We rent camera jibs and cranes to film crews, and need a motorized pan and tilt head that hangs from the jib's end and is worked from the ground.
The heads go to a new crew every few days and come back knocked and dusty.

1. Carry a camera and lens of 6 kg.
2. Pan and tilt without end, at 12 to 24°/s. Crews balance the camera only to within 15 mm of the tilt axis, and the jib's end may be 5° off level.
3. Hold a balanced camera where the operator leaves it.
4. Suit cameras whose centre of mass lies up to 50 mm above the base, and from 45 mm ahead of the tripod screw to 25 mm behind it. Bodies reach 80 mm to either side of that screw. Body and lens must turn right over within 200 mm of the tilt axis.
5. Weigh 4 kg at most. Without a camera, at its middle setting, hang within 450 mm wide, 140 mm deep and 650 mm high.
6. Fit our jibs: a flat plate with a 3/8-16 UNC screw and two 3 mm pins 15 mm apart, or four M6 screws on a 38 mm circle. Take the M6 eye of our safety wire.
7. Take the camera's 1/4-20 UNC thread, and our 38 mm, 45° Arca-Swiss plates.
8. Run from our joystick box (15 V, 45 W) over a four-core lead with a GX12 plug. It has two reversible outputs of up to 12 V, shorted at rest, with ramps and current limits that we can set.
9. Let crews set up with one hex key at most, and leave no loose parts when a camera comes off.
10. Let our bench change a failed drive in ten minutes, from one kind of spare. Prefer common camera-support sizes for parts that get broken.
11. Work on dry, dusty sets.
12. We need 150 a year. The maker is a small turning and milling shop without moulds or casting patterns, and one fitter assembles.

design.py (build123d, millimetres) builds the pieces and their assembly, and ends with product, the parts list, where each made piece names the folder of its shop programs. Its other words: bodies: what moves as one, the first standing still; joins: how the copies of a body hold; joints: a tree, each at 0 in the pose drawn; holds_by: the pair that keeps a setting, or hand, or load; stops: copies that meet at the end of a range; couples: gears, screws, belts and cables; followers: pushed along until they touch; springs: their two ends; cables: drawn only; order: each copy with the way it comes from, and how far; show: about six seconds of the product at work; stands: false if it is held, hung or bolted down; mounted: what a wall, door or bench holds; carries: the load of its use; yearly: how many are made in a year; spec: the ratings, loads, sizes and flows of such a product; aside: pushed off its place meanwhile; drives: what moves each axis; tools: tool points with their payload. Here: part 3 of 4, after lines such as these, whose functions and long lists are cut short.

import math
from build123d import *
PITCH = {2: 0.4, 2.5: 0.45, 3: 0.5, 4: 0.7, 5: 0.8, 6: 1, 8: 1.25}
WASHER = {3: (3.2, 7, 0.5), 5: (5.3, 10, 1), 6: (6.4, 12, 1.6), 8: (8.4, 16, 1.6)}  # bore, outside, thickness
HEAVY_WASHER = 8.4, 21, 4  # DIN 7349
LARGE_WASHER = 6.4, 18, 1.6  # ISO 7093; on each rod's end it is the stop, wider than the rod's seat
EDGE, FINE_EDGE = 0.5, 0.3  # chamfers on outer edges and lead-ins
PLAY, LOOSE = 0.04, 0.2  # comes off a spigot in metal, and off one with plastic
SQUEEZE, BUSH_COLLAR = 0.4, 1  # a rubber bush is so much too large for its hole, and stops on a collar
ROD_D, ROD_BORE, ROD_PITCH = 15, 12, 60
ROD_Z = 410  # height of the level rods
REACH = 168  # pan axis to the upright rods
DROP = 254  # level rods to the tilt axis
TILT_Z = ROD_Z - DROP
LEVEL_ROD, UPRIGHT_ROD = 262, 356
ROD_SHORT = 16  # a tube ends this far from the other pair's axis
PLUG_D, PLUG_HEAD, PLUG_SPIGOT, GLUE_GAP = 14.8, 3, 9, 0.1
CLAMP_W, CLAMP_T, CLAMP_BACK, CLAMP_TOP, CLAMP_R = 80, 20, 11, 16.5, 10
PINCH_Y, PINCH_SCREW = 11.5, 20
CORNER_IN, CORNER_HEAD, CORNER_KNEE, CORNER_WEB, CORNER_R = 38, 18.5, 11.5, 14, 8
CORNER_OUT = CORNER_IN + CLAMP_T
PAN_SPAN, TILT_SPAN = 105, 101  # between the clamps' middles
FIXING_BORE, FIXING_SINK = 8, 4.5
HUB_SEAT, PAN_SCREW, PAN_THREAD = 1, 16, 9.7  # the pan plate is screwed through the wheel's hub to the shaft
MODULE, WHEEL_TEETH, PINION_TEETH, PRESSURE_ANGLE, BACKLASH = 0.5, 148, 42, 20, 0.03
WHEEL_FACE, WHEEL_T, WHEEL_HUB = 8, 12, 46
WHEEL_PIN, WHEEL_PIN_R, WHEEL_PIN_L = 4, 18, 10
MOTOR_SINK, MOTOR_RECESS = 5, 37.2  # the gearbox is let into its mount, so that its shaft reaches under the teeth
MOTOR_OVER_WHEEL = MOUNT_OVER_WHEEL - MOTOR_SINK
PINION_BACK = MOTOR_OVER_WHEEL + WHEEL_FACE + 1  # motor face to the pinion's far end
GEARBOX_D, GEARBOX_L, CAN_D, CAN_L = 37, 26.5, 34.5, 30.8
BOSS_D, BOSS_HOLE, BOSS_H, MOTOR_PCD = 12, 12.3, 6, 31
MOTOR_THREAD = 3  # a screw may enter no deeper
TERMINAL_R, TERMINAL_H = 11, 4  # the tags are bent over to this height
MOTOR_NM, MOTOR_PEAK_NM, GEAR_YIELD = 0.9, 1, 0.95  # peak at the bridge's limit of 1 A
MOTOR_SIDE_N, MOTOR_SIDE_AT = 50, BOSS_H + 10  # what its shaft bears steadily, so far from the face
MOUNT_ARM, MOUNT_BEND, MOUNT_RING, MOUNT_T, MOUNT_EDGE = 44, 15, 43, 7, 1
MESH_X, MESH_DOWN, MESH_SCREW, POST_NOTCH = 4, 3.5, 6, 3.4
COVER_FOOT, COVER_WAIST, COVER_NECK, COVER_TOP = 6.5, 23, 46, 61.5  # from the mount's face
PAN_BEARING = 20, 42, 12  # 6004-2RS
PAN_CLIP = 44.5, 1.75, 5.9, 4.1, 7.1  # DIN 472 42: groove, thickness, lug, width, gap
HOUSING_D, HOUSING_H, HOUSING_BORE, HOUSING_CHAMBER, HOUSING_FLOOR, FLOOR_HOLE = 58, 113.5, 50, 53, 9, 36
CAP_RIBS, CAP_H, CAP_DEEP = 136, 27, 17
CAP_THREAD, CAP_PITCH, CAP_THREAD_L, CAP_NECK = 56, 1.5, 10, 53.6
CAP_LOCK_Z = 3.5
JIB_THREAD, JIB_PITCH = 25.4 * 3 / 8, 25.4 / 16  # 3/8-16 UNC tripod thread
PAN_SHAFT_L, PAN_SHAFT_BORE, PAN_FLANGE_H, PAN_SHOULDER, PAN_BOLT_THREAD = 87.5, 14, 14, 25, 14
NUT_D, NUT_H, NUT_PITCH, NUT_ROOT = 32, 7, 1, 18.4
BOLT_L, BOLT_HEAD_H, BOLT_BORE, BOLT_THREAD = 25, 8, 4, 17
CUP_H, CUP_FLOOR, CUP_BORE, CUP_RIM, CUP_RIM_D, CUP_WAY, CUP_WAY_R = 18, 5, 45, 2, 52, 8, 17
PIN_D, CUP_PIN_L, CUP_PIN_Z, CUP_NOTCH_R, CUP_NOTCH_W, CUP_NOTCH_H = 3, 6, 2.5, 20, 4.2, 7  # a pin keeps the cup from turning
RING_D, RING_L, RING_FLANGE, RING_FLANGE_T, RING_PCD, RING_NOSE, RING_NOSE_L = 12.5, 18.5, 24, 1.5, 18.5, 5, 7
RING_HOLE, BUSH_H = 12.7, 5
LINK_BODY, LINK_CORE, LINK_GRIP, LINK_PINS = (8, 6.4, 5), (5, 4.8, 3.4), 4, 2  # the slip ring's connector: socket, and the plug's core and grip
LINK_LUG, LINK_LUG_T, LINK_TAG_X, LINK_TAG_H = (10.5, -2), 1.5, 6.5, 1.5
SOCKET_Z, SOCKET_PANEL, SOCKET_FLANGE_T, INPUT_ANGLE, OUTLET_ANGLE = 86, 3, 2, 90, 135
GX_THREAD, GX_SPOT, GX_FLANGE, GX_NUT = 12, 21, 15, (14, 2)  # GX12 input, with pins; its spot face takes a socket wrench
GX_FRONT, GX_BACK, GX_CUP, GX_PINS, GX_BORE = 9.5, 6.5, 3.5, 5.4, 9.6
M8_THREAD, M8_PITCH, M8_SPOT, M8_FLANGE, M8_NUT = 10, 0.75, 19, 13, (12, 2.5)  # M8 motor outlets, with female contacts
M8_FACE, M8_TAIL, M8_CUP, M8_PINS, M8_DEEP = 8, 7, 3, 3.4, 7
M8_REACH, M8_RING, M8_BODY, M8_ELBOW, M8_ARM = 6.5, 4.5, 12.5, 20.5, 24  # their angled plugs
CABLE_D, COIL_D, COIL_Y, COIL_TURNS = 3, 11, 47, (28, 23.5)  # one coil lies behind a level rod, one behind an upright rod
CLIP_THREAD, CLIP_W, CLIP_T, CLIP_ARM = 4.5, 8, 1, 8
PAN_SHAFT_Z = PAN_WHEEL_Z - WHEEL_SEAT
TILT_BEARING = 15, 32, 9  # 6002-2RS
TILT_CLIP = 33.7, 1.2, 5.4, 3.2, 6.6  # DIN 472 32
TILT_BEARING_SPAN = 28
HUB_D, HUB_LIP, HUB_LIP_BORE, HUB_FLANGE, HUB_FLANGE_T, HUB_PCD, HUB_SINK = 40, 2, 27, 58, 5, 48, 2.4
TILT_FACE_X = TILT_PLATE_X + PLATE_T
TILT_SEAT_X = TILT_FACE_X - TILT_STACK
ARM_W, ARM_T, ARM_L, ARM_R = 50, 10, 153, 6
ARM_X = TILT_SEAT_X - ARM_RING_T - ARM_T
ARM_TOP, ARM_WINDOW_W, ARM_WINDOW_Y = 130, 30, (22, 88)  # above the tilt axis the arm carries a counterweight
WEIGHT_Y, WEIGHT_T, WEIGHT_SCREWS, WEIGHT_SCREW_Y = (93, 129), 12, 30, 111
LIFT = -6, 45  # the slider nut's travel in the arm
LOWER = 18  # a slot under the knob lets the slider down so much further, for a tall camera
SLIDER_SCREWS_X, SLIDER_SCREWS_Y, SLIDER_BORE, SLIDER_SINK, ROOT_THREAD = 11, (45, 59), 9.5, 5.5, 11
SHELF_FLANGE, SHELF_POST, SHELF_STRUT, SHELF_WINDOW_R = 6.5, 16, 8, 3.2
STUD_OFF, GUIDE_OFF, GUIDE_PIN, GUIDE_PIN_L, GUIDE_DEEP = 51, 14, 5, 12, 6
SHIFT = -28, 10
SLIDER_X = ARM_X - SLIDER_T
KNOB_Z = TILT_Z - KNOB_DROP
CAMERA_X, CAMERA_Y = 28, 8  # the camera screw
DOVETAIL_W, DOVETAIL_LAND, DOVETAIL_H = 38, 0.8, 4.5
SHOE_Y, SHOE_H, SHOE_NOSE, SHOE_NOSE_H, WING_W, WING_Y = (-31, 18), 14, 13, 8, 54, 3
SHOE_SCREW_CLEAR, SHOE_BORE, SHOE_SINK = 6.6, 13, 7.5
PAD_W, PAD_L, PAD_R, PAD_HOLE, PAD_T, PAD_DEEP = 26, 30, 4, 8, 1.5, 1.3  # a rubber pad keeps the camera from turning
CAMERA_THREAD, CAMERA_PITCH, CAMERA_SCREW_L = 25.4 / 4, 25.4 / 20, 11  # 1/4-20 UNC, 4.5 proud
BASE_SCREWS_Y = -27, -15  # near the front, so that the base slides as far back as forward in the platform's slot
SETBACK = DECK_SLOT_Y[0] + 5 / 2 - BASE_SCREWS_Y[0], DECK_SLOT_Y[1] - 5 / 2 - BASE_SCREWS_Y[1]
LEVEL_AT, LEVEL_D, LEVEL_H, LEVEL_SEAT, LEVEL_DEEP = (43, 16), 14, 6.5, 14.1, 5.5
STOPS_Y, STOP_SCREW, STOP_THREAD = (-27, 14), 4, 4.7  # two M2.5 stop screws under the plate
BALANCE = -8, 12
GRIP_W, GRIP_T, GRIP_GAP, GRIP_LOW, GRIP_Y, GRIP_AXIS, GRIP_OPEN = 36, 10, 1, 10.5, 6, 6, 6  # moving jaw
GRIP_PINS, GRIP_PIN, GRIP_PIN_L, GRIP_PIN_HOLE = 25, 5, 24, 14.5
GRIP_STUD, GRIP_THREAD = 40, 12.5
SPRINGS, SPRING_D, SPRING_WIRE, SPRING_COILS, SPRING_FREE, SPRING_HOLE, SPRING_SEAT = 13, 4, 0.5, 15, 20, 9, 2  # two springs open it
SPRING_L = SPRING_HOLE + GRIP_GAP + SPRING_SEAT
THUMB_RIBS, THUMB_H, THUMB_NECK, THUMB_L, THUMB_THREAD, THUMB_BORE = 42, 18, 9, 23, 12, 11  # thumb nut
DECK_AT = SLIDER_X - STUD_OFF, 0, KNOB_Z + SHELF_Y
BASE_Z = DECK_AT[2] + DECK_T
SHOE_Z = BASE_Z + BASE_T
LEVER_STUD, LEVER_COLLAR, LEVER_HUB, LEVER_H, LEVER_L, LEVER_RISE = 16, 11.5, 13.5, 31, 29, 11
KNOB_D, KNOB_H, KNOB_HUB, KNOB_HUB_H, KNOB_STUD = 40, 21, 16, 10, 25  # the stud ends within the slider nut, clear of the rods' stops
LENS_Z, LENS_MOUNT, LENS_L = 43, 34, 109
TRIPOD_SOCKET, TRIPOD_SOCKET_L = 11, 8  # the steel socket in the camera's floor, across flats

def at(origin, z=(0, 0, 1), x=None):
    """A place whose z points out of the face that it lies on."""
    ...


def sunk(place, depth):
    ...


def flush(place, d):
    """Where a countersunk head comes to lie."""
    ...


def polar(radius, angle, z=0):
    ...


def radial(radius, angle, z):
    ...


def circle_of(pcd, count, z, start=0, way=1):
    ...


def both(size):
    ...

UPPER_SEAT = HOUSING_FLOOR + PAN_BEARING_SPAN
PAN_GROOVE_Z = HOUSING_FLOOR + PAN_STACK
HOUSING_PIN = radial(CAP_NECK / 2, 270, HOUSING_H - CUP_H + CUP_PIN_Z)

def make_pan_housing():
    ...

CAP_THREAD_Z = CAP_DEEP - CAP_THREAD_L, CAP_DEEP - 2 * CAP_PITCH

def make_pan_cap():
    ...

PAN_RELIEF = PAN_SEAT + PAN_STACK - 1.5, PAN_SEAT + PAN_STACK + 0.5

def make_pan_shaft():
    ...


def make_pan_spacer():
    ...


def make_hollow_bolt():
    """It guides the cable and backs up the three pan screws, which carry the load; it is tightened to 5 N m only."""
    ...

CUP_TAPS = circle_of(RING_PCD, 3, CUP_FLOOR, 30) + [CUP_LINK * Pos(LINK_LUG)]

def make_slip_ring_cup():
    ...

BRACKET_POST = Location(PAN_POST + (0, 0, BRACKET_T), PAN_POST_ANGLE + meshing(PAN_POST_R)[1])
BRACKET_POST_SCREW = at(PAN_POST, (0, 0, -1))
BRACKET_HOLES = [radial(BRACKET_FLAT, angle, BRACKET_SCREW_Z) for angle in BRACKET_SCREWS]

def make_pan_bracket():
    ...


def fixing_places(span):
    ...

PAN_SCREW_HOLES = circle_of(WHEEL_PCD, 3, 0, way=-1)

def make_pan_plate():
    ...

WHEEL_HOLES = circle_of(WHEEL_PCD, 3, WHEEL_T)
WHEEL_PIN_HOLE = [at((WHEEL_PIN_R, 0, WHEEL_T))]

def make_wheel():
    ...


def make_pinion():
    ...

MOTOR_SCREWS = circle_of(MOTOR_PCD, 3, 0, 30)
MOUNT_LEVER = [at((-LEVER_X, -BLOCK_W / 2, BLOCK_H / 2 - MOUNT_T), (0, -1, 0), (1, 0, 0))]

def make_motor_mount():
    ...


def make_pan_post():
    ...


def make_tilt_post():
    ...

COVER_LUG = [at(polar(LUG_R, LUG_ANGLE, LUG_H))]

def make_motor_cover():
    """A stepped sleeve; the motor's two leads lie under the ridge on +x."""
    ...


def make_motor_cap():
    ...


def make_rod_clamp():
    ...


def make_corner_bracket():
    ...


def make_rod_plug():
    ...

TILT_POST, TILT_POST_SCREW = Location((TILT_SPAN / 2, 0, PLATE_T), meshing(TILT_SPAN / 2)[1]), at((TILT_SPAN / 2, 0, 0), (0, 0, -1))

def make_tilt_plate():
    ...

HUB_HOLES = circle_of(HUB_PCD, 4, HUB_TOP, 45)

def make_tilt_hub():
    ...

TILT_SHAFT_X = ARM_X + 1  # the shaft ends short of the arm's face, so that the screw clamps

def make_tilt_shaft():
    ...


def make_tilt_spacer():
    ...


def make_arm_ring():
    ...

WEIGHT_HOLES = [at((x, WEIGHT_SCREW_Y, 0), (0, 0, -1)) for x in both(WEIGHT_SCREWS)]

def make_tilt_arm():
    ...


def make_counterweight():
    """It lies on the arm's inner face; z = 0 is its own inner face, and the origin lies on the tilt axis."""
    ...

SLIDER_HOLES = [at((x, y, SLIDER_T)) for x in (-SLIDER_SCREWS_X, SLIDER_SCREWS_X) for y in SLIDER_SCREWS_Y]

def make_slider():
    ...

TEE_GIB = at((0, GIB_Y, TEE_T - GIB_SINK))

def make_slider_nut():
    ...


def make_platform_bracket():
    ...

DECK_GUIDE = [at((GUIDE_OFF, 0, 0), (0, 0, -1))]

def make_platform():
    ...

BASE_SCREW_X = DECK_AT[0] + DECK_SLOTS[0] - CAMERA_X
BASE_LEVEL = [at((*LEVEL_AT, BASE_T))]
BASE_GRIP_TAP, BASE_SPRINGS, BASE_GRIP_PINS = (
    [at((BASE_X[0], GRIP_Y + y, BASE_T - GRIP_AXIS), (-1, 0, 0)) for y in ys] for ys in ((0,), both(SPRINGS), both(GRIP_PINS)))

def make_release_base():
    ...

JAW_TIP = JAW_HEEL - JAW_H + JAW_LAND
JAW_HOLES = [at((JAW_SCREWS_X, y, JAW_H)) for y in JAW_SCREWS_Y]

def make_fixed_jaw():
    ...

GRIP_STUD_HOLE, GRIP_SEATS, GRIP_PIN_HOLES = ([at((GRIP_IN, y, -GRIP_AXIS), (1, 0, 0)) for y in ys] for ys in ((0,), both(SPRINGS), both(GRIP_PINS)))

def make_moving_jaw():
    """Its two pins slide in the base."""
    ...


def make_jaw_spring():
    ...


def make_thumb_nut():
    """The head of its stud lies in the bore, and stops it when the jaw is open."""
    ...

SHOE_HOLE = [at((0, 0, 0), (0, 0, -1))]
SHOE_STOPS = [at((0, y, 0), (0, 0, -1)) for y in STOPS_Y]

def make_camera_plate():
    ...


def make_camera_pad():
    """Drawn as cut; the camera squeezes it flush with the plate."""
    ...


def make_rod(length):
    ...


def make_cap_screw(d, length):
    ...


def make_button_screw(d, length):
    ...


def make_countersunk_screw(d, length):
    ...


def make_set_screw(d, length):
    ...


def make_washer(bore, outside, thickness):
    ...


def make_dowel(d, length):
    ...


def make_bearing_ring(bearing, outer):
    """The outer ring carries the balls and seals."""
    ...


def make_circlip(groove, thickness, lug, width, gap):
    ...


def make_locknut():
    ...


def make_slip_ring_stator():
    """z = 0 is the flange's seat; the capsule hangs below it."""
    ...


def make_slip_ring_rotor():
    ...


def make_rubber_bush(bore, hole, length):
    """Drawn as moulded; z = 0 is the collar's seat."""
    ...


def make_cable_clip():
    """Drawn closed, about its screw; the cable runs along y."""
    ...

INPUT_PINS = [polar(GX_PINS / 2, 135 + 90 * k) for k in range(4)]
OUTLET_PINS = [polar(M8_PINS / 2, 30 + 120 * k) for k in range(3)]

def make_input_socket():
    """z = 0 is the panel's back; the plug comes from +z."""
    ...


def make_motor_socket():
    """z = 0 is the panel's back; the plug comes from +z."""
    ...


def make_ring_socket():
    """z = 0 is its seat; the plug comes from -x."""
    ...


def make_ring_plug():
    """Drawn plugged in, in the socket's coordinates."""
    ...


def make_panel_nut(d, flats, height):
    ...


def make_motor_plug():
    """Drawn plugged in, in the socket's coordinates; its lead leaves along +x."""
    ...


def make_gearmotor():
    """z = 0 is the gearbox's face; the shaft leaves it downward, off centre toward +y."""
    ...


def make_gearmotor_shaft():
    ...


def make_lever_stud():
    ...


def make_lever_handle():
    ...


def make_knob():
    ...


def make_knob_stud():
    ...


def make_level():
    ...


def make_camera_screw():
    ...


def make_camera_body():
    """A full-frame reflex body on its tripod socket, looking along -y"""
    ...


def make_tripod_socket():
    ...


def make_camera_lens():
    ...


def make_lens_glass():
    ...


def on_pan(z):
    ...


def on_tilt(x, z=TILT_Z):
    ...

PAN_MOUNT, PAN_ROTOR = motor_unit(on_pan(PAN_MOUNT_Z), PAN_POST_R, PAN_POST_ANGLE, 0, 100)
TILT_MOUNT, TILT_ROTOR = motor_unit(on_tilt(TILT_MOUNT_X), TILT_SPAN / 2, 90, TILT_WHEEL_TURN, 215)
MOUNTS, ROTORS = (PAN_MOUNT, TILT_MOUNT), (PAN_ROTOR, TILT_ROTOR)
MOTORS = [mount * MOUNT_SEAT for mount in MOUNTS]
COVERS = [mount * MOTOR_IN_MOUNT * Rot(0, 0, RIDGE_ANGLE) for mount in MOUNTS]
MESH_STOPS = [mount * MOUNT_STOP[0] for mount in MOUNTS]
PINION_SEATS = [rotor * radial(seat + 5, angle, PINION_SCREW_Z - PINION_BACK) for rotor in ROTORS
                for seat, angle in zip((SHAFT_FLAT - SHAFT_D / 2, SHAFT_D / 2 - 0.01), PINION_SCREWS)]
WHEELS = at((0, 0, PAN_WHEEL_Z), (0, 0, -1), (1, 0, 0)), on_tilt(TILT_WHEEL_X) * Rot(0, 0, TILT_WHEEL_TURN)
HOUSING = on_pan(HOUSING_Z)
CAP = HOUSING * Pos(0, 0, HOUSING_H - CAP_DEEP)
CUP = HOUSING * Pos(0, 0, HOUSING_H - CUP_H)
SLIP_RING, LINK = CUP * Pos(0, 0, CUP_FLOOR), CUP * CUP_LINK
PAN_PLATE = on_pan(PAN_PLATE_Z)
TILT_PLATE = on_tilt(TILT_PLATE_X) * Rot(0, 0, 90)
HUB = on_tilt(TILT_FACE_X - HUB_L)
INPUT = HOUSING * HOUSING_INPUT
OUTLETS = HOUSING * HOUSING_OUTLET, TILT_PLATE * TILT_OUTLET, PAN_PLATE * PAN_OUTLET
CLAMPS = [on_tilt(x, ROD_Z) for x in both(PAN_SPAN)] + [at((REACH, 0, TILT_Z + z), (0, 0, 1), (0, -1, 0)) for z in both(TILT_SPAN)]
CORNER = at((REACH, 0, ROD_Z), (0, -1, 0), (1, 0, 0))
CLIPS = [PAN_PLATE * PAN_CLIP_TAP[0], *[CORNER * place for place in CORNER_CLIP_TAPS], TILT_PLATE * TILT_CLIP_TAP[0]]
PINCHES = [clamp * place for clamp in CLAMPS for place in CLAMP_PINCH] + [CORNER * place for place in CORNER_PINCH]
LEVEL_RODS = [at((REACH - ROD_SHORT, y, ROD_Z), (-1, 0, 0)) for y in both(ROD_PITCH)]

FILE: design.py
UPRIGHT_RODS = [at((REACH, y, ROD_Z - ROD_SHORT), (0, 0, -1)) for y in both(ROD_PITCH)]
ROD_ENDS = [rod * end for rods, length in ((LEVEL_RODS, LEVEL_ROD), (UPRIGHT_RODS, UPRIGHT_ROD)) for rod in rods for end in (Rot(180, 0, 0), Pos(0, 0, length))]
COUNTERWEIGHT = on_tilt(ARM_X - WEIGHT_T)
SLIDER = on_tilt(SLIDER_X, KNOB_Z)
TEE = on_tilt(ARM_X + ARM_T, KNOB_Z)
KNOB = SLIDER * Rot(0, 180, 0) * Pos(0, 0, WASHER[6][2])
SHELF = at((SLIDER_X, 0, DECK_AT[2]), (0, -1, 0), (1, 0, 0))
DECK = Location(DECK_AT)
DECK_SEAT = DECK * at((0, 0, -SHELF_FLANGE), (0, 0, -1), (1, 0, 0))
LEVERS = [mount * MOUNT_LEVER[0] * Rot(0, 0, -22) for mount in MOUNTS] + [DECK_SEAT * Pos(0, 0, WASHER[5][2]) * Rot(0, 0, -145)]
BASE = Location((CAMERA_X, 0, BASE_Z))
BASE_SEATS = [at((CAMERA_X + BASE_SCREW_X, y, DECK_AT[2]), (0, 0, -1)) for y in BASE_SCREWS_Y]
JAW = Location((CAMERA_X, 0, SHOE_Z))
GRIP = JAW * Pos(0, GRIP_Y, 0)
THUMB = GRIP * sunk(GRIP_STUD_HOLE[0], GRIP_T + THUMB_L)
JAW_SPRINGS = [BASE * sunk(place, SPRING_HOLE) for place in BASE_SPRINGS]
SHOE = JAW * Pos(0, CAMERA_Y, 0)
CAMERA = SHOE * Pos(0, 0, SHOE_H)
LENS = CAMERA * at((0, -LENS_MOUNT - 1, LENS_Z), (0, -1, 0), (1, 0, 0))


if __name__ == "__main__":
    wheel, pinion, mount, cover, motor_cap = make_wheel(), make_pinion(), make_motor_mount(), make_motor_cover(), make_motor_cap()
    clamp, rod_plug, level_rod, upright_rod = make_rod_clamp(), make_rod_plug(), make_rod(LEVEL_ROD), make_rod(UPRIGHT_ROD)
    gearmotor, gearmotor_shaft, lever_stud, lever_handle = make_gearmotor(), make_gearmotor_shaft(), make_lever_stud(), make_lever_handle()
    pan_inner, pan_outer, tilt_inner, tilt_outer = (make_bearing_ring(bearing, outer) for bearing in (PAN_BEARING, TILT_BEARING) for outer in (False, True))
    outlet, outlet_nut, motor_plug = make_motor_socket(), make_panel_nut(M8_THREAD, *M8_NUT), make_motor_plug()
    cap_m2, cap_m4, cap_m5x16, cap_m5x20 = make_cap_screw(2, 6), make_cap_screw(4, 12), make_cap_screw(5, 16), make_cap_screw(5, PINCH_SCREW)
    button_m3x5, button_m3x6, button_m3x16, button_m4, button_m5 = (make_button_screw(*size) for size in ((3, 5), (3, 6), (3, 16), (4, 10), (5, 10)))
    jaw_screw, post_screw, pinion_screw = make_countersunk_screw(3, 8), make_countersunk_screw(6, 16), make_set_screw(4, 5)
    pan_screw, stop_screw, mesh_screw = make_cap_screw(4, PAN_SCREW), make_cap_screw(2.5, STOP_SCREW), make_set_screw(3, MESH_SCREW)
    washer_m3, washer_m5, cable_clip = make_washer(*WASHER[3]), make_washer(*WASHER[5]), make_cable_clip()
    rod_stop_washer, rod_stop_screw = make_washer(*LARGE_WASHER), make_button_screw(6, 10)
    jaw_pin, jaw_spring = make_dowel(GRIP_PIN, GRIP_PIN_L), make_jaw_spring()
    pan_seats = [HOUSING * Pos(0, 0, z) for z in (HOUSING_FLOOR, UPPER_SEAT)]
    tilt_seats = [on_tilt(TILT_SEAT_X + x) for x in (0, TILT_BEARING_SPAN)]
    end_seats = [PAN_PLATE * Rot(180, 0, 0), on_tilt(ARM_X) * Rot(180, 0, 0)]
    assembly = Compound(children=[
        HOUSING * make_pan_housing(),  # Pan housing-1
        CAP * make_pan_cap(),  # Pan cap-1
        CAP * radial(CAP_NECK / 2 + 6, 90, CAP_LOCK_Z) * make_set_screw(4, 6),  # Cap lock screw-1
        *[seat * pan_outer for seat in pan_seats],  # Pan bearing outer
        *[seat * pan_inner for seat in pan_seats],  # Pan bearing inner
        HOUSING * Pos(0, 0, PAN_GROOVE_Z) * make_circlip(*PAN_CLIP),  # Pan circlip-1
        on_pan(PAN_SHAFT_Z) * make_pan_shaft(),  # Pan shaft-1
        pan_seats[0] * Pos(0, 0, PAN_BEARING[2]) * make_pan_spacer(),  # Pan spacer-1
        HOUSING * Pos(0, 0, PAN_GROOVE_Z) * make_locknut(),  # Pan locknut-1
        on_pan(PAN_SHAFT_Z + PAN_SHAFT_L) * make_rubber_bush(RING_NOSE - SQUEEZE, PAN_SHAFT_BORE, BUSH_H),  # Drive bush-1
        HOUSING * sunk(HOUSING_PIN, CUP_PIN_L) * make_dowel(PIN_D, CUP_PIN_L),  # Cup pin-1
        CUP * make_slip_ring_cup(),  # Slip ring cup-1
        SLIP_RING * make_slip_ring_stator(),  # Slip ring stator-1
        SLIP_RING * make_slip_ring_rotor(),  # Slip ring rotor-1
        *[CUP * sunk(place, -RING_FLANGE_T) * cap_m2 for place in CUP_TAPS],  # Slip ring screw
        LINK * make_ring_socket(),  # Ring socket-1
        LINK * make_ring_plug(),  # Ring plug-1
        INPUT * make_input_socket(),  # Input socket-1
        sunk(INPUT, -SOCKET_PANEL) * make_panel_nut(GX_THREAD, *GX_NUT),  # Input nut-1
        *[place * outlet for place in OUTLETS],  # Motor socket
        *[sunk(place, -SOCKET_PANEL) * outlet_nut for place in OUTLETS],  # Socket nut
        *[place * motor_plug for place in OUTLETS],  # Motor plug
        HOUSING * make_pan_bracket(),  # Pan bracket-1
        *[HOUSING * place * button_m5 for place in BRACKET_HOLES],  # Bracket screw
        HOUSING * BRACKET_POST * make_pan_post(),  # Pan post-1
        *[flush(place, 6) * post_screw for place in (HOUSING * BRACKET_POST_SCREW, TILT_PLATE * TILT_POST_SCREW)],  # Post screw
        PAN_MOUNT * mount,  # Pan motor mount-1
        TILT_MOUNT * mount,  # Tilt motor mount-1
        *[place * mesh_screw for place in MESH_STOPS],  # Mesh screw
        *[place * gearmotor for place in MOTORS],  # Gearmotor
        *[place * gearmotor_shaft for place in ROTORS],  # Gearmotor shaft

        *[motor * sunk(place, MOUNT_T - MOTOR_SINK) * Rot(180, 0, 0) * button_m3x5 for motor in MOTORS for place in MOTOR_SCREWS],  # Motor screw
        *[place * cover for place in COVERS],  # Motor cover
        *[sunk(place, -COVER_TOP) * motor_cap for place in COVERS],  # Motor cap
        *[place * COVER_LUG[0] * washer_m3 for place in COVERS],  # Cover washer
        *[place * sunk(COVER_LUG[0], -WASHER[3][2]) * button_m3x16 for place in COVERS],  # Cover screw
        *[sunk(place, PINION_BACK) * pinion for place in ROTORS],  # Pinion
        *[place * pinion_screw for place in PINION_SEATS],  # Pinion screw
        *[place * lever_stud for place in LEVERS],  # Lever stud
        *[place * lever_handle for place in LEVERS],  # Lever handle
        *[place * wheel for place in WHEELS],  # Wheel
        *[WHEELS[1] * hole * button_m4 for hole in WHEEL_HOLES],  # Wheel screw
        WHEELS[0] * sunk(WHEEL_PIN_HOLE[0], WHEEL_PIN_L - 4) * make_dowel(WHEEL_PIN, WHEEL_PIN_L),  # Wheel pin-1
        PAN_PLATE * make_pan_plate(),  # Pan plate-1
        *[PAN_PLATE * sunk(place, FIXING_SINK) * pan_screw for place in PAN_SCREW_HOLES],  # Pan screw
        end_seats[0] * make_washer(*WASHER[8]),  # Bolt washer-1
        sunk(end_seats[0], -WASHER[8][2]) * make_hollow_bolt(),  # Hollow bolt-1
        *[place * clamp for place in CLAMPS],  # Rod clamp
        *[plate * sunk(place, FIXING_SINK) * cap_m4 for plate, span in ((PAN_PLATE, PAN_SPAN), (TILT_PLATE, TILT_SPAN)) for place in fixing_places(span)],  # Plate screw
        *[place * washer_m5 for place in PINCHES],  # Pinch washer
        *[sunk(place, -WASHER[5][2]) * cap_m5x20 for place in PINCHES],  # Pinch screw
        *[place * level_rod for place in LEVEL_RODS],  # Level rod
        *[place * upright_rod for place in UPRIGHT_RODS],  # Upright rod
        *[place * rod_plug for place in ROD_ENDS],  # Rod plug
        *[sunk(place, -PLUG_HEAD) * rod_stop_washer for place in ROD_ENDS],  # Rod stop washer
        *[sunk(place, -PLUG_HEAD - LARGE_WASHER[2]) * rod_stop_screw for place in ROD_ENDS],  # Rod stop screw
        CORNER * make_corner_bracket(),  # Corner bracket-1
        *[place * cable_clip for place in CLIPS],  # Cable clip
        *[sunk(place, -2 * CLIP_T) * washer_m3 for place in CLIPS],  # Clip washer
        *[sunk(place, -2 * CLIP_T - WASHER[3][2]) * button_m3x6 for place in CLIPS],  # Clip screw
        TILT_PLATE * make_tilt_plate(),  # Tilt plate-1
        HUB * make_tilt_hub(),  # Tilt hub-1
        *[HUB * sunk(place, HUB_SINK) * button_m4 for place in HUB_HOLES],  # Hub screw
        *[seat * tilt_outer for seat in tilt_seats],  # Tilt bearing outer
        *[seat * tilt_inner for seat in tilt_seats],  # Tilt bearing inner
        on_tilt(TILT_FACE_X) * make_circlip(*TILT_CLIP),  # Tilt circlip-1
        on_tilt(TILT_SHAFT_X) * make_tilt_shaft(),  # Tilt shaft-1
        on_tilt(TILT_SEAT_X + TILT_BEARING[2]) * make_tilt_spacer(),  # Tilt spacer-1
        on_tilt(ARM_X + ARM_T) * make_arm_ring(),  # Arm ring-1
        TILT_PLATE * TILT_POST * make_tilt_post(),  # Tilt post-1
        on_tilt(ARM_X) * make_tilt_arm(),  # Tilt arm-1
        end_seats[1] * make_washer(*HEAVY_WASHER),  # Arm washer-1
        sunk(end_seats[1], -HEAVY_WASHER[2]) * make_cap_screw(8, 20),  # Arm screw-1
        COUNTERWEIGHT * make_counterweight(),  # Counterweight-1
        *[COUNTERWEIGHT * sunk(place, SLIDER_SINK) * cap_m5x16 for place in WEIGHT_HOLES],  # Weight screw
        SLIDER * make_slider(),  # Slider-1
        TEE * make_slider_nut(),  # Slider nut-1
        TEE * TEE_GIB * make_button_screw(4, 16),  # Gib screw-1
        sunk(KNOB, WASHER[6][2]) * make_washer(*WASHER[6]),  # Knob washer-1
        KNOB * make_knob(),  # Knob-1
        KNOB * make_knob_stud(),  # Knob stud-1
        SHELF * make_platform_bracket(),  # Platform bracket-1
        *[SLIDER * sunk(place, SLIDER_SINK) * cap_m5x16 for place in SLIDER_HOLES],  # Slider screw
        DECK * make_platform(),  # Platform-1
        DECK * sunk(DECK_GUIDE[0], GUIDE_DEEP) * make_dowel(GUIDE_PIN, GUIDE_PIN_L),  # Guide pin-1
        *[place * washer_m5 for place in (DECK_SEAT, *BASE_SEATS)],  # Platform washer
        *[sunk(place, -WASHER[5][2]) * cap_m5x20 for place in BASE_SEATS],  # Base screw
        BASE * make_release_base(),  # Release base-1
        BASE * sunk(BASE_LEVEL[0], LEVEL_DEEP) * make_level(),  # Level-1
        *[GRIP * sunk(place, GRIP_T) * jaw_pin for place in GRIP_PIN_HOLES],  # Jaw pin
        JAW * make_fixed_jaw(),  # Fixed jaw-1
        *[JAW * flush(place, 3) * jaw_screw for place in JAW_HOLES],  # Jaw screw
        GRIP * make_moving_jaw(),  # Moving jaw-1
        *[place * jaw_spring for place in JAW_SPRINGS],  # Jaw spring
        THUMB * make_thumb_nut(),  # Thumb nut-1
        sunk(THUMB, GRIP_OPEN + THUMB_THREAD - THUMB_L) * Rot(180, 0, 0) * make_button_screw(6, GRIP_STUD),  # Jaw stud-1
        SHOE * make_camera_plate(),  # Camera plate-1
        *[SHOE * place * stop_screw for place in SHOE_STOPS],  # Stop screw
        sunk(CAMERA, PAD_DEEP) * make_camera_pad(),  # Camera pad-1
        SHOE * sunk(SHOE_HOLE[0], SHOE_SINK) * make_camera_screw(),  # Camera screw-1
        CAMERA * make_camera_body(),  # Camera body-1
        CAMERA * make_tripod_socket(),  # Tripod socket-1
        LENS * make_camera_lens(),  # Camera lens-1
        LENS * Pos(0, 0, LENS_L - 24) * make_lens_glass(),  # Lens glass-1
    ])


# ---- The product

ALLOY, HARD_ALLOY, STAINLESS = "aluminium 6061-T6", "aluminium 7075-T6", "stainless steel 303"
BLACK, BLUE = "#262628 anodised aluminium", "#1468b8 anodised aluminium"
RATIO = WHEEL_TEETH / PINION_TEETH
X, Y, Z = [1, 0, 0], [0, 1, 0], [0, 0, 1]
LEFT, FRONT, BELOW = [-1, 0, 0], [0, -1, 0], [0, 0, -1]


def made(name, material, finish, folder=None, **more):
    return {name: {"folder": folder or name.lower().replace(" ", "_"), "material": material, "finish": finish, **more}}


def bought(name, sold_as, finish="stainless steel", material=None, grams=None, **more):
    return {name: {"bought": sold_as, "finish": finish, **({"material": material, "grams": grams} if grams else {}), **more}}


def thread(male, d, z0, z1, pitch=None, x=0, y=0):
    return {"male": male, "d": d, "pitch": pitch or PITCH[d], "from": [x, y, z0], "to": [x, y, z1]}


def copies(name, *numbers):
    return [f"{name}-{n}" for n in numbers or (1,)]


def ones(*names):
    return [f"{name}-1" for name in names]


def xyz(vector):
    return [round(v, 3) for v in Vector(vector)]


def way(place, sign=1):
    return xyz(Plane(place).z_dir * sign)


def put(names, side, travel, **more):
    return {"put": [names] if isinstance(names, str) else names, "from": side, "travel": travel, **more}


def pinch_steps(*numbers):
    return [put(f"Pinch {part}-{n}", way(PINCHES[n - 1]), 25) for n in numbers for part in ("washer", "screw")]


def motor_copies(n):
    return [f"{name}-{n}" for name in ("Gearmotor", "Motor cover", "Motor cap", "Cover washer", "Cover screw", "Lever stud", "Lever handle", "Mesh screw")] + copies("Motor screw", *range(3 * n - 2, 3 * n + 1))


def rotor_copies(n):
    return [f"{name}-{n}" for name in ("Gearmotor shaft", "Pinion")] + copies("Pinion screw", 2 * n - 1, 2 * n)


def outlet_copies(n):
    return [f"{name}-{n}" for name in ("Motor socket", "Socket nut", "Motor plug")]


def clip_copies(*numbers):
    return [f"{name}-{n}" for n in numbers for name in ("Cable clip", "Clip washer", "Clip screw")]


def clip_steps(*numbers):
    return [put(name, way(CLIPS[n - 1]), 15) for n in numbers for name in clip_copies(n)]


def pinch_copies(*numbers):
    return copies("Pinch washer", *numbers) + copies("Pinch screw", *numbers)


def motor_steps(axis, n):
    """The motor unit is built aside, slid on its post and swung into mesh; the mesh screw is then run up to the post."""
    out, back = way(MOUNTS[n - 1]), way(MOUNTS[n - 1], -1)
    steps = [
        {"put": ones(f"{axis} motor mount")}, put([f"Gearmotor-{n}", f"Gearmotor shaft-{n}"], out, 30), put(copies("Motor screw", *range(3 * n - 2, 3 * n + 1)), back, 15),
        put(f"Motor cover-{n}", out, 65), put(f"Motor cap-{n}", out, 10), put(f"Cover washer-{n}", out, 60), put(f"Cover screw-{n}", out, 75),
        put(f"Pinion-{n}", back, 20), *[put(f"Pinion screw-{k}", way(PINION_SEATS[k - 1]), 10) for k in (2 * n - 1, 2 * n)],
        put([f"Lever stud-{n}", f"Lever handle-{n}"], way(LEVERS[n - 1]), 20)]
    swing = {"at": xyz(MOUNTS[n - 1].position), "axis": out, "angle": -RELEASE}
    return [{"group": f"{axis} motor unit", "steps": steps}, put(f"@{axis} motor unit", out, 110, turn=swing),
            put(f"Mesh screw-{n}", way(MESH_STOPS[n - 1]), 10), put(f"Motor plug-{n}", way(OUTLETS[n - 1]), 12)]


def from_inside(name, place, travel):
    """Down the housing's mouth, then out against its wall."""
    return {"put": [name], "path": [way(place, -travel), [0, 0, 45]]}


def run(body, place, *rows):
    """Points of a cable, each with its direction, given in the coordinates of place."""
    return [[body, xyz((place * Location(point)).position), xyz(Plane(place).from_local_coords(Vector(heading).normalized()) - place.position)] for point, heading in rows]


def cable(d, finish, *runs):
    return {"d": d, "finish": finish, "through": [point for part in runs for point in part]}


def input_end(k, inward=0):
    return INPUT_PINS[k] - (0, 0, GX_BACK + GX_CUP - inward)


def outlet_end(k, inward=0):
    return OUTLET_PINS[k] - (0, 0, M8_TAIL + M8_CUP - inward)


def round_capsule(radius, z, *angles):
    """Clockwise round the slip ring, in the housing."""
    return run("base", HOUSING, *[(polar(radius, angle, z), polar(1, angle - 90)) for angle in angles])


def through_clip(body, n, heading):
    return run(body, CLIPS[n - 1], *[((CLIP_ARM, heading[1] * y, CABLE_D / 2 + CLIP_T), heading) for y in both(CLIP_W + 1)])


def coil(body, place, turns, length):
    """Along z, starting on +x."""
    radius, lead = (COIL_D - CABLE_D) / 2, length / turns
    return run(body, place, *[(polar(radius, 90 * k, lead * k / 4), polar(math.tau * radius, 90 * k + 90, lead)) for k in range(round(4 * turns) + 1)])


def motor_lead(n, side, body, axis, way_out, loop, twist):
    """One of a motor's two leads: from its terminal, under the cover's ridge, to the plug."""
    y, top = 0.9 * side, GEARBOX_L + CAN_L - MOTOR_SINK + 2.3
    under = [((0, TERMINAL_R * side, top), X), ((13.8, y, top), X), ((18.3, y, top - 4.7), BELOW), ((18.3, y, GEARBOX_L + 13), BELOW),
             ((19.6, y, GEARBOX_L + 1), BELOW), ((19.6, y, COVER_FOOT), BELOW)]
    way_out, loop = ([(Vector(point) + Vector(spread) * side, heading) for point, heading, spread in rows] for rows in (way_out, loop))
    plug = [((x, twist * y, M8_ELBOW), LEFT) for x in (M8_ARM + 1, M8_ARM / 2)]
    return cable(1.5, "black rubber", run(body, COVERS[n - 1], *under, *way_out), run(body, axis, *loop), run(body, OUTLETS[n - 1], *plug))


RELEASE = 20  # a motor swings so far out of mesh
PAN_AT, TILT_AT = [0, 0, ROD_Z], [REACH, 0, TILT_Z]
# A lead's points, each with its direction and half the two leads' spacing
PAN_WAY_OUT = [((20.6, -6.5, 1.7), (0.1, -1, 0), (0.9, 0, 0)), ((20, -17, 11), (-0.3, -0.7, 1), (0.8, -0.4, 0))]
PAN_LOOP = [((-44, -10, 78), (0.2, 1, 0.15), (-0.9, 0, 0)), ((-35, 20, 84), (0.3, 1, 0.5), (-0.9, 0, 0))]
TILT_WAY_OUT = [((24.4, 0, 1.7), X, (0, 0.9, 0))]
TILT_LOOP = [((63, -30, 68), (-0.2, 0.5, 0.8), (-0.9, 0, 0)), ((52, -14, 78), (-0.6, 0.8, 0.25), (-0.6, -0.4, 0.5)), ((43, 8, 80), (-0.1, 1, 0), (0, 0, 0.9)),
             ((42, 27, 73), (0, 1, -0.8), (0, 0.6, 0.7))]
# From the hollow bolt over the rear rod to the pan plate's ear
PIGTAIL = [((0, 0, 40), BELOW), ((0, 0, 7), BELOW), ((-3.5, 9, -2.5), (-0.4, 1, 0)), ((-6.5, 17, 4), (-0.2, 0.5, 1)), ((-11, 29, 12), (-0.4, 1, 0)),
           ((-20, 41, 17), (-1, 0.3, 0.6)), ((-32, 39, 22), (-1, -0.4, 0.1))]
PIGTAIL_END, LEAD_END = (-65, 35, 22), (8, 38, 14)  # where the sheaths end, from the pan and the tilt axis
# The pigtail's two cores rise beside the socket, outside the path of the pan pinion when that is swung out of mesh
PIGTAIL_CORES = [[((-70, 36.5, 27), (-0.1, 0.5, 1)), ((-68.6, 42, 32.4), (0.25, 1, 0.1))], [((-71.5, 36.5, 27), (-0.1, 0.5, 1)), ((-71, 42, 32.4), (0.1, 1, 0.1))]]
LEVEL_COIL, UPRIGHT_COIL = (-33, 106), (348, 138)  # the coils' ends along x and z
COIL_IN = 1, 3  # each lies so far inside its rod's axis
POLES = "yellow plastic", "blue plastic"

# Supply: 15 V, 3 A from the control box (left out), whose fused switch cuts both drives, through the 4-pin GX12 input socket (5 A a pin).
# Each motor has a bridge in that box: PWM up to 80 %, which is 12 V. It ramps each start and reversal, and shorts the motor at rest.
# The bridge passes 1 A for 0.1 s and then folds back to 0.45 A, the rated torque, so that a snag or a lopsided load can't wear the motor's bush.
# Pan motor: input pins 3, 4 > two links > motor socket 1 (3 A a contact) > plug 1 > two leads of 0.25 mm2.
# Tilt motor: input pins 1, 2 > service loop > ring plug and socket (2 A) > slip ring (3 rings of 2 A a pole) > two-core pigtail > motor socket 3
# > plug 3 > coiled two-core lead > motor socket 2 > plug 2 > two leads of 0.25 mm2.
# Every motor socket and plug is wired on contacts 1 and 3, either side of the key, so a motor unit runs on either axis; contact 4 is free.
# Each slide of the frame has its own coil between two fixed points, still stretched at the shortest setting; with plug 3 and the stops on the level rods' far ends out, the frame comes off
# The head has no brake, encoder or sensor: the shorted motor and its gearbox's friction hold a balanced camera.
# Solder ends are sleeved; each pair of motor leads is knotted under its cap, and leads are sleeved to fill their plugs' glands
CABLES = [
    *[cable(1, colour, run("base", INPUT, (input_end(a, 0.8), BELOW)), round_capsule(9, z, 45, -15, -75, -135, -185), run("base", OUTLETS[0], (outlet_end(b, 0.8), Z)))
      for a, b, z, colour in ((3, 1, SOCKET_Z + 2, "red plastic"), (2, 0, SOCKET_Z - 2, "black plastic"))],
    *[cable(1.2, colour, run("base", INPUT, (input_end(a, 0.8), BELOW)), round_capsule(13, SOCKET_Z + side, 40), round_capsule(19, SOCKET_Z + side, -20, -80, -140),
            run("base", SLIP_RING, *[((side - CUP_WAY_R, 0, z), Z) for z in (-CUP_FLOOR, 2)], ((side - 14, 9, 7), (0.5, 1, -0.3))),
            run("base", LINK, *[((x, -side * LINK_PINS / 2, LINK_BODY[2] / 2), X) for x in (-LINK_GRIP - 1, -LINK_GRIP / 2)]))
      for a, side, colour in zip((0, 1), (1, -1), POLES)],
    *[cable(1.2, colour, run("base", LINK, ((LINK_TAG_X, y, LINK_BODY[2] + LINK_TAG_H / 2), Z)),
            run("base", SLIP_RING, ((3.5 - y, 9 + y / 2, 11), (-0.4, -1, 0)), ((-1.5 * y, 2, RING_FLANGE_T), BELOW)))
      for y, colour in zip(both(LINK_PINS), POLES)],
    cable(CABLE_D, "black rubber", run("head", SLIP_RING, ((0, 0, -RING_L - RING_NOSE_L), BELOW)), run("head", Pos(*PAN_AT), *PIGTAIL),
          through_clip("head", 1, FRONT), run("head", Pos(*PAN_AT), (PIGTAIL_END, LEFT))),
    *[cable(1.2, colour, run("head", Pos(*PAN_AT), (PIGTAIL_END, LEFT), *PIGTAIL_CORES[k]), run("head", OUTLETS[2], (outlet_end(k, 0.8), Z)))
      for k, colour in enumerate(POLES)],
    cable(CABLE_D, "black rubber", run("head", OUTLETS[2], *[((x, 0, M8_ELBOW), X) for x in (M8_ARM / 2, M8_ARM + 1)]),
          coil("head", at((LEVEL_COIL[0], COIL_Y, ROD_Z - COIL_IN[0]), X, FRONT), COIL_TURNS[0], LEVEL_COIL[1] - LEVEL_COIL[0]), through_clip("frame", 2, Y),
          run("frame", CORNER, *[((*xy, -CLAMP_W / 2 - CABLE_D / 2 - CLIP_T), (1, -1, 0)) for xy in ((-33, -5.5), (-5.5, -33))]), through_clip("frame", 3, Y),
          coil("frame", at((REACH - COIL_IN[1], COIL_Y, UPRIGHT_COIL[0]), BELOW, FRONT), COIL_TURNS[1], UPRIGHT_COIL[0] - UPRIGHT_COIL[1]),
          run("carriage", Pos(*TILT_AT), ((3, 48, -27), (0.2, -0.5, -1)), ((8, 39, -37), (1, -1.3, 0))), through_clip("carriage", 4, FRONT), run("carriage", Pos(*TILT_AT), (LEAD_END, Z))),
    *[cable(1.2, colour, run("carriage", Pos(*TILT_AT), (LEAD_END, Z)), run("carriage", OUTLETS[1], (outlet_end(k, 0.8), Z))) for k, colour in enumerate(POLES)],
    *[motor_lead(1, side, "base", Pos(*PAN_AT), PAN_WAY_OUT, PAN_LOOP, 1) for side in (-1, 1)],
    *[motor_lead(2, side, "carriage", Pos(*TILT_AT), TILT_WAY_OUT, TILT_LOOP, -1) for side in (-1, 1)],
]

GEARMOTOR = "brushed DC gear motor 37GB, spur gearbox, 12 V, 20 rpm, 0.9 N m, 2 A stalled"
SLIP_RING_UNIT = "capsule slip ring 12.5 mm with flange, 6 circuits, 240 V, 2 A"
LEVER = "adjustable clamping lever M5 x 16, lever 29 mm"
STAR_KNOB = "star knob 40, M6x25 stud"
REFLEX = "full-frame reflex camera with zoom lens"
# Motor and gears could give 3 N m steadily; the bridge holds them to the tooth force that the motor's shaft bears, which is 1.5 N m.
TOOTH_N = MOTOR_SIDE_N * MOTOR_SIDE_AT / (MOTOR_OVER_WHEEL + WHEEL_FACE / 2) * math.cos(math.radians(PRESSURE_ANGLE))
RATED_NM = min(MOTOR_NM * RATIO * GEAR_YIELD, TOOTH_N * MODULE * WHEEL_TEETH / 2000)
DRIVE = {"rated": round(RATED_NM, 1), "peak": round(MOTOR_PEAK_NM * RATIO * GEAR_YIELD, 1), "speed": 24, "brake": False}
# A camera is balanced by hand: fore and aft by setback and balance (40 forward, 44 back), in height by lift and lower (45 up, 24 down).
LOAD_AT = [CAMERA_X, -10, TILT_Z + 8]  # the rated load's centre of mass, once it is balanced to within 15 mm of the tilt axis
RING_LINK = "keyed connector pair, 2 poles, 2 mm pitch, 100 V, 2 A"
JAW_PARTS = ones("Moving jaw") + copies("Jaw pin", 1, 2)
UNHOOK = DOVETAIL_W / 2 - JAW_TIP + LOOSE  # the plate moves so far toward the open jaw to lift out
# Further reach and drop at which the rods' stops meet the last clamp
ROD_OUT = LEVEL_ROD + ROD_SHORT + PLUG_HEAD - REACH - (PAN_SPAN + CLAMP_T) / 2, UPRIGHT_ROD + ROD_SHORT + PLUG_HEAD - DROP - (TILT_SPAN + CLAMP_T) / 2
# The tilt unit rises so far before the upright arm's top meets the corner's slope
ARM_ROOM = DROP + REACH - ARM_X - ARM_T - ARM_TOP + EDGE - CORNER_OUT - CORNER_KNEE

product = {
    "name": "Motorized camera pan and tilt head",
    "yearly": 150,
    "pieces": {
        **made("Pan housing", ALLOY, BLACK, threads=[thread(True, CAP_THREAD, HOUSING_H - CAP_THREAD_L, HOUSING_H, CAP_PITCH)]),
        **made("Pan cap", ALLOY, BLACK, threads=[thread(False, CAP_THREAD, *CAP_THREAD_Z, CAP_PITCH), thread(False, JIB_THREAD, CAP_DEEP, CAP_H, JIB_PITCH)]),
        **made("Pan shaft", HARD_ALLOY, "#c8c8cc anodised aluminium", threads=[thread(False, 8, 0, PAN_BOLT_THREAD), thread(True, PAN_BEARING[0], PAN_RELIEF[1], PAN_SHAFT_L, NUT_PITCH)]),
        **made("Pan spacer", HARD_ALLOY, "aluminium"),
        **made("Hollow bolt", STAINLESS, "stainless steel", threads=[thread(True, 8, -BOLT_L, BOLT_THREAD - BOLT_L)]),
        **made("Slip ring cup", "acetal (POM)", "black plastic"),
        **made("Pan bracket", ALLOY, BLACK),
        **made("Pan post", HARD_ALLOY, BLACK),
        **made("Pan plate", ALLOY, BLACK),
        **made("Wheel", HARD_ALLOY, BLUE),
        **made("Pinion", HARD_ALLOY, BLUE),
        **made("Pan motor mount", HARD_ALLOY, BLACK, "motor_mount"),
        **made("Tilt motor mount", HARD_ALLOY, BLUE, "motor_mount"),
        **made("Motor cover", "PA12", "#2c2c2e plastic"),
        **made("Motor cap", ALLOY, BLACK),
        **made("Rod clamp", HARD_ALLOY, BLACK),
        **made("Corner bracket", ALLOY, BLACK),
        **made("Rod plug", ALLOY, BLACK),
        **made("Tilt plate", ALLOY, BLACK),
        **made("Tilt hub", ALLOY, BLACK),
        **made("Tilt shaft", STAINLESS, "stainless steel"),
        **made("Tilt spacer", HARD_ALLOY, "aluminium"),
        **made("Arm ring", HARD_ALLOY, BLACK),
        **made("Tilt post", HARD_ALLOY, BLUE),
        **made("Tilt arm", ALLOY, BLACK),
        **made("Counterweight", STAINLESS, "stainless steel"),
        **made("Slider", ALLOY, BLACK),
        **made("Slider nut", HARD_ALLOY, BLACK),
        **made("Platform bracket", ALLOY, BLUE),
        **made("Platform", ALLOY, BLACK),
        **made("Release base", ALLOY, BLACK),
        **made("Fixed jaw", ALLOY, "#2f4fb0 anodised aluminium"),
        **made("Moving jaw", ALLOY, BLACK),
        **made("Jaw spring", "stainless steel 304", "stainless steel"),
        **made("Thumb nut", HARD_ALLOY, BLACK, threads=[thread(False, 6, THUMB_L - THUMB_THREAD, THUMB_L)]),
        **made("Camera plate", ALLOY, BLACK),
        **made("Camera pad", "rubber NBR", "black rubber"),
        **bought("Level rod", f"woven carbon tube 15 x 12 x {LEVEL_ROD}", "#343436 plastic", "carbon fibre", 26),
        **bought("Upright rod", f"woven carbon tube 15 x 12 x {UPRIGHT_ROD}", "#343436 plastic", "carbon fibre", 35),
        **bought("Gearmotor", GEARMOTOR, "zinc steel", "steel", 163, threads=[thread(False, 3, 0, MOTOR_THREAD, x=p.position.X, y=p.position.Y) for p in circle_of(MOTOR_PCD, 6, 0, 30)]),
        **bought("Gearmotor shaft", GEARMOTOR, "steel", "steel", 7),
        **bought("Pan bearing outer", "BEARING 6004", "steel", "bearing steel", 48), **bought("Pan bearing inner", "BEARING 6004", "steel", "bearing steel", 21),
        **bought("Tilt bearing outer", "BEARING 6002", "steel", "bearing steel", 21), **bought("Tilt bearing inner", "BEARING 6002", "steel", "bearing steel", 9),
        **bought("Pan circlip", "bore circlip DIN 472 42 x 1.75, groove 44.5 x 1.85", "blackened spring steel", "spring steel", 5.4, flexible=True),
        **bought("Tilt circlip", "bore circlip DIN 472 32 x 1.2, groove 33.7 x 1.3", "blackened spring steel", "spring steel", 2.2, flexible=True),
        **bought("Pan locknut", "self-locking slotted bearing nut M20x1", "zinc steel", "steel", 22, threads=[thread(False, PAN_BEARING[0], 0, NUT_H, NUT_PITCH)]),
        **bought("Slip ring stator", SLIP_RING_UNIT, "black plastic", "PC", 5), **bought("Slip ring rotor", SLIP_RING_UNIT, "brass", "brass", 3),
        **bought("Ring socket", f"{RING_LINK}: socket with fixing lug", "white plastic", "PA6", 0.3), **bought("Ring plug", f"{RING_LINK}: plug", "white plastic", "PA6", 0.2),
        **bought("Drive bush", "rubber collar bush 4.6 x 5, for a 14 mm hole", "black rubber", "rubber NBR", 1.2),
        **bought("Input socket", "GX12 panel socket, rear mount with flat, 4 pins, 125 V, 5 A", "nickel", "zinc alloy, nickel plated", 6.2, threads=[thread(True, GX_THREAD, 0, GX_FRONT, 1)]),
        **bought("Input nut", "thin nut M12x1, 14 across flats, 2 high", "nickel", "brass, nickel plated", 1, threads=[thread(False, GX_THREAD, 0, GX_NUT[1], 1)]),
        **bought("Motor socket", "M8 A panel socket, rear mount with flat, 3 contacts, 60 V, 3 A", "nickel", "brass, nickel plated", 5.7,
                 threads=[thread(True, M8_THREAD, 0, M8_FACE, M8_PITCH), thread(False, 8, M8_FACE - M8_DEEP, M8_FACE, 1)]),
        **bought("Socket nut", "thin nut M10x0.75, 12 across flats, 2.5 high", "nickel", "brass, nickel plated", 1, threads=[thread(False, M8_THREAD, 0, M8_NUT[1], M8_PITCH)]),
        **bought("Motor plug", "M8 A angled cable plug, 3 pins, 60 V, 3 A", "black plastic", "PA6", 6, threads=[thread(True, 8, M8_FACE, M8_FACE - M8_REACH, 1)]),
        **bought("Lever stud", LEVER, "stainless steel", "stainless steel", 13, threads=[thread(True, 5, 0, -LEVER_STUD)]),
        **bought("Lever handle", LEVER, "black plastic", "PA6-GF30", 6),
        **bought("Knob", STAR_KNOB, "black plastic", "PA6-GF30", 16),
        **bought("Knob stud", STAR_KNOB, "zinc steel", "steel", 10, threads=[thread(True, 6, 0, -KNOB_STUD)]),
        **bought("Arm washer", "heavy washer DIN 7349 8.4 x 21 x 4", "stainless steel", "stainless steel", 9),
        **bought("Rod stop washer", "large washer ISO 7093 6.4 x 18 x 1.6", "stainless steel", "stainless steel", 2.8),
        **bought("Cable clip", "nylon P-clip 3 mm, 8 wide, M3", "black plastic", "PA6", 0.3),
        **bought("Level", "bull's eye spirit level 14 x 6.5", "#8fa32a plastic", "acrylic", 1),
        **bought("Camera screw", "camera screw 1/4-20 x 11", "stainless steel", STAINLESS, 6, threads=[thread(True, CAMERA_THREAD, 0, -CAMERA_SCREW_L, CAMERA_PITCH)]),
        **bought("Camera body", REFLEX, "#1e1e20 plastic", "magnesium", 925, prop=True),
        **bought("Tripod socket", REFLEX, "stainless steel", "stainless steel", 5, threads=[thread(False, CAMERA_THREAD, 0, TRIPOD_SOCKET_L, CAMERA_PITCH)]),
        **bought("Camera lens", REFLEX, "#18181a plastic", "PC", 840, prop=True),
        **bought("Lens glass", REFLEX, "#141c18 plastic", "glass", 100, prop=True),
        # All screws but the pinch, base and camera screws go in with threadlocker, which only the jaw stud's join lists
        **bought("Pinch screw", f"ISO4762 M5x{PINCH_SCREW}"), **bought("Pinch washer", "ISO7089 M5"),
        **bought("Plate screw", "ISO4762 M4x12"), **bought("Slider screw", "ISO4762 M5x16"), **bought("Base screw", "ISO4762 M5x20"),
        **bought("Arm screw", "ISO4762 M8x20"), **bought("Slip ring screw", "ISO4762 M2x6"), **bought("Weight screw", "ISO4762 M5x16"),
        **bought("Pan screw", f"ISO4762 M4x{PAN_SCREW}"), **bought("Stop screw", f"ISO4762 M2.5x{STOP_SCREW}"),
        **bought("Bracket screw", "ISO7380 M5x10"), **bought("Wheel screw", "ISO7380 M4x10"), **bought("Hub screw", "ISO7380 M4x10"),
        **bought("Motor screw", "ISO7380 M3x5"), **bought("Cover screw", "ISO7380 M3x16"), **bought("Clip screw", "ISO7380 M3x6"),
        **bought("Gib screw", "ISO7380 M4x16"), **bought("Jaw stud", f"ISO7380 M6x{GRIP_STUD}"), **bought("Rod stop screw", "ISO7380 M6x10"),
        **bought("Jaw screw", "ISO10642 M3x8"), **bought("Post screw", "ISO10642 M6x16"),
        **bought("Cap lock screw", "ISO4026 M4x6"), **bought("Pinion screw", "ISO4026 M4x5"), **bought("Mesh screw", f"ISO4026 M3x{MESH_SCREW}"),
        **bought("Bolt washer", "ISO7089 M8"), **bought("Knob washer", "ISO7089 M6"), **bought("Platform washer", "ISO7089 M5"),
        **bought("Cover washer", "ISO7089 M3"), **bought("Clip washer", "ISO7089 M3"),
        **bought("Wheel pin", f"ISO2338 {WHEEL_PIN}x{WHEEL_PIN_L}"), **bought("Guide pin", f"ISO2338 {GUIDE_PIN}x{GUIDE_PIN_L}"),
        **bought("Jaw pin", f"ISO2338 {GRIP_PIN}x{GRIP_PIN_L}"), **bought("Cup pin", f"ISO2338 {PIN_D}x{CUP_PIN_L}"),
    },

    "bodies": {
        "base": ones("Pan housing", "Pan cap", "Pan motor mount") + motor_copies(1),
        "pan rotor": rotor_copies(1),
        "head": ones("Pan shaft", "Pan spacer", "Pan locknut", "Drive bush", "Slip ring rotor", "Wheel", "Wheel pin", "Pan plate", "Bolt washer", "Hollow bolt")
        + copies("Pan bearing inner", 1, 2) + copies("Pan screw", 1, 2, 3) + copies("Rod clamp", 1, 2) + copies("Plate screw", 1, 2, 3, 4) + pinch_copies(1, 2, 3, 4)
        + outlet_copies(3) + clip_copies(1),
        "frame": ones("Corner bracket") + copies("Level rod", 1, 2) + copies("Upright rod", 1, 2) + copies("Rod plug", *range(1, 9)) + pinch_copies(9, 10, 11, 12) + clip_copies(2, 3)
        + copies("Rod stop washer", *range(1, 9)) + copies("Rod stop screw", *range(1, 9)),
        "carriage": ones("Tilt plate", "Tilt hub", "Tilt circlip", "Tilt post", "Tilt motor mount") + motor_copies(2) + pinch_copies(5, 6, 7, 8)
        + copies("Rod clamp", 3, 4) + copies("Plate screw", 5, 6, 7, 8) + copies("Hub screw", 1, 2, 3, 4) + copies("Tilt bearing outer", 1, 2)
        + ["Post screw-2"] + outlet_copies(2) + clip_copies(4),
        "tilt rotor": rotor_copies(2),
        "arm": ones("Tilt shaft", "Tilt spacer", "Arm ring", "Tilt arm", "Arm screw", "Counterweight") + copies("Weight screw", 1, 2) + ["Wheel-2", "Arm washer-1"] + copies("Tilt bearing inner", 1, 2) + copies("Wheel screw", 1, 2, 3),
        "slider nut": ones("Slider nut", "Knob", "Knob stud", "Knob washer"),
        "slider": ones("Slider", "Gib screw", "Platform bracket") + copies("Slider screw", 1, 2, 3, 4),
        "platform": ones("Platform", "Guide pin", "Platform washer") + ["Lever stud-3", "Lever handle-3"],
        "release": ones("Release base", "Level", "Fixed jaw", "Jaw stud") + copies("Platform washer", 2, 3) + copies("Base screw", 1, 2) + copies("Jaw screw", 1, 2) + copies("Jaw spring", 1, 2),
        "jaw": JAW_PARTS,
        "thumb nut": ones("Thumb nut"),
        "camera": ones("Camera plate", "Camera pad", "Camera screw", "Camera body", "Tripod socket", "Camera lens", "Lens glass") + copies("Stop screw", 1, 2),
    },
    "joins": [
        *[[f"Rod plug-{n}", rod, "glue"] for n, rod in enumerate((rod for rod in copies("Level rod", 1, 2) + copies("Upright rod", 1, 2) for end in range(2)), 1)],
        *[[rod, "Corner bracket-1", "clamp"] for rod in copies("Level rod", 1, 2) + copies("Upright rod", 1, 2)],
        # With its lever loose, a motor mount is a hinge: it swings out of mesh for balancing, and back against its mesh screw
        *[[f"{axis} motor mount-1", f"{axis} post-1", "clamp"] for axis in ("Pan", "Tilt")],
        *[[f"Motor cap-{n}", f"Motor cover-{n}", "glue"] for n in (1, 2)], ["Level-1", "Release base-1", "glue"], ["Camera pad-1", "Camera plate-1", "glue"],
        ["Jaw stud-1", "Release base-1", "glue"],  # threadlocker: the thumb nut stops against the stud's head
        ["Drive bush-1", "Pan shaft-1", "press"], ["Drive bush-1", "Slip ring rotor-1", "press"], ["Ring plug-1", "Ring socket-1", "press"],
        ["Cup pin-1", "Pan housing-1", "press"], ["Wheel pin-1", "Wheel-1", "press"], ["Guide pin-1", "Platform-1", "press"],
        *[[f"Jaw pin-{n}", "Moving jaw-1", "press"] for n in (1, 2)],
    ],
    "joints": [
        {"name": "pan", "type": "hinge", "on": "base", "moves": "head", "at": PAN_AT, "axis": Z},
        {"name": "pan rotor", "type": "hinge", "on": "base", "moves": "pan rotor", "at": xyz(PAN_ROTOR.position), "axis": Z},
        # Outward, reach and drop end at the rods' stops; the rods may be set in the corner too.
        # At the shortest drops the arm can't turn all round, and the drop ends where the upright arm meets the corner
        {"name": "reach", "type": "slide", "on": "head", "moves": "frame", "at": PAN_AT, "axis": X, "range": [PAN_SPAN / 2 + CLAMP_T / 2 + CORNER_OUT - REACH, ROD_OUT[0]],
         "holds_by": ["Rod clamp-2", "Level rod-1"]},
        {"name": "drop", "type": "slide", "on": "frame", "moves": "carriage", "at": TILT_AT, "axis": BELOW, "range": [-ARM_ROOM, ROD_OUT[1]],
         "holds_by": ["Rod clamp-3", "Upright rod-1"]},
        {"name": "tilt", "type": "hinge", "on": "carriage", "moves": "arm", "at": TILT_AT, "axis": X},
        {"name": "tilt rotor", "type": "hinge", "on": "carriage", "moves": "tilt rotor", "at": xyz(TILT_ROTOR.position), "axis": X},
        {"name": "lift", "type": "slide", "on": "arm", "moves": "slider nut", "at": xyz(TEE.position), "axis": Z, "range": list(LIFT), "holds_by": ["Slider nut-1", "Tilt arm-1"]},
        {"name": "lower", "type": "slide", "on": "slider nut", "moves": "slider", "at": xyz(SLIDER.position), "axis": BELOW, "range": [0, LOWER], "holds_by": ["Knob washer-1", "Slider-1"]},
        {"name": "shift", "type": "slide", "on": "slider", "moves": "platform", "at": list(DECK_AT), "axis": X, "range": list(SHIFT), "holds_by": ["Platform washer-1", "Platform bracket-1"]},
        {"name": "setback", "type": "slide", "on": "platform", "moves": "release", "at": xyz(BASE_SEATS[0].position), "axis": Y, "range": list(SETBACK), "holds_by": ["Platform washer-2", "Platform-1"]},
        {"name": "thumb nut", "type": "screw", "on": "release", "moves": "thumb nut", "at": xyz(THUMB.position), "axis": LEFT, "pitch": PITCH[6], "range": [0, 360 * GRIP_OPEN / PITCH[6]]},
        {"name": "jaw", "type": "slide", "on": "release", "moves": "jaw", "at": xyz(THUMB.position), "axis": LEFT, "range": [0, GRIP_OPEN]},
        # With the jaw a turn open the plate slides between its stops; with the jaw wide open it lifts out.
        {"name": "balance", "type": "slide", "on": "release", "moves": "camera", "at": xyz(SHOE.position), "axis": Y, "range": list(BALANCE), "holds_by": ["Moving jaw-1", "Camera plate-1"]},
    ],
    "stops": [
        {"joint": "reach", "at": ROD_OUT[0], "between": ["Rod stop washer-2", "Rod clamp-1"]},
        {"joint": "drop", "at": ROD_OUT[1], "between": ["Rod clamp-3", "Rod stop washer-6"]},
        *[{"joint": "lift", "at": end, "between": ["Slider nut-1", "Tilt arm-1"]} for end in LIFT],
        *[{"joint": "lower", "at": end, "between": ["Slider-1", "Knob stud-1"]} for end in (0, LOWER)],
        {"joint": "shift", "at": SHIFT[0], "between": ["Lever stud-3", "Platform bracket-1"]},
        {"joint": "shift", "at": SHIFT[1], "between": ["Guide pin-1", "Platform bracket-1"]},
        *[{"joint": "setback", "at": end, "between": [f"Base screw-{n}", "Platform-1"]} for n, end in enumerate(SETBACK, 1)],
        {"joint": "thumb nut", "at": 360 * GRIP_OPEN / PITCH[6], "between": ["Thumb nut-1", "Jaw stud-1"]},
        *[{"joint": "balance", "at": end, "between": [f"Stop screw-{n}", "Release base-1"]} for n, end in enumerate(BALANCE[::-1], 1)],
    ],
    "followers": [{"joint": "jaw", "between": ["Moving jaw-1", "Thumb nut-1"], "toward": 1}],
    "springs": [{"copy": f"Jaw spring-{n}", "from": ["release", xyz(place.position)], "to": ["jaw", xyz(sunk(place, -SPRING_L).position)]} for n, place in enumerate(JAW_SPRINGS, 1)],
    "couples": [{"follows": f"{axis} rotor", "drive": axis, "ratio": -RATIO, "between": [f"Pinion-{n}", f"Wheel-{n}"]} for n, axis in enumerate(("pan", "tilt"), 1)],
    "drives": [{"joint": axis, "by": [f"Gearmotor-{n}", f"Gearmotor shaft-{n}"], **DRIVE} for n, axis in enumerate(("pan", "tilt"), 1)],
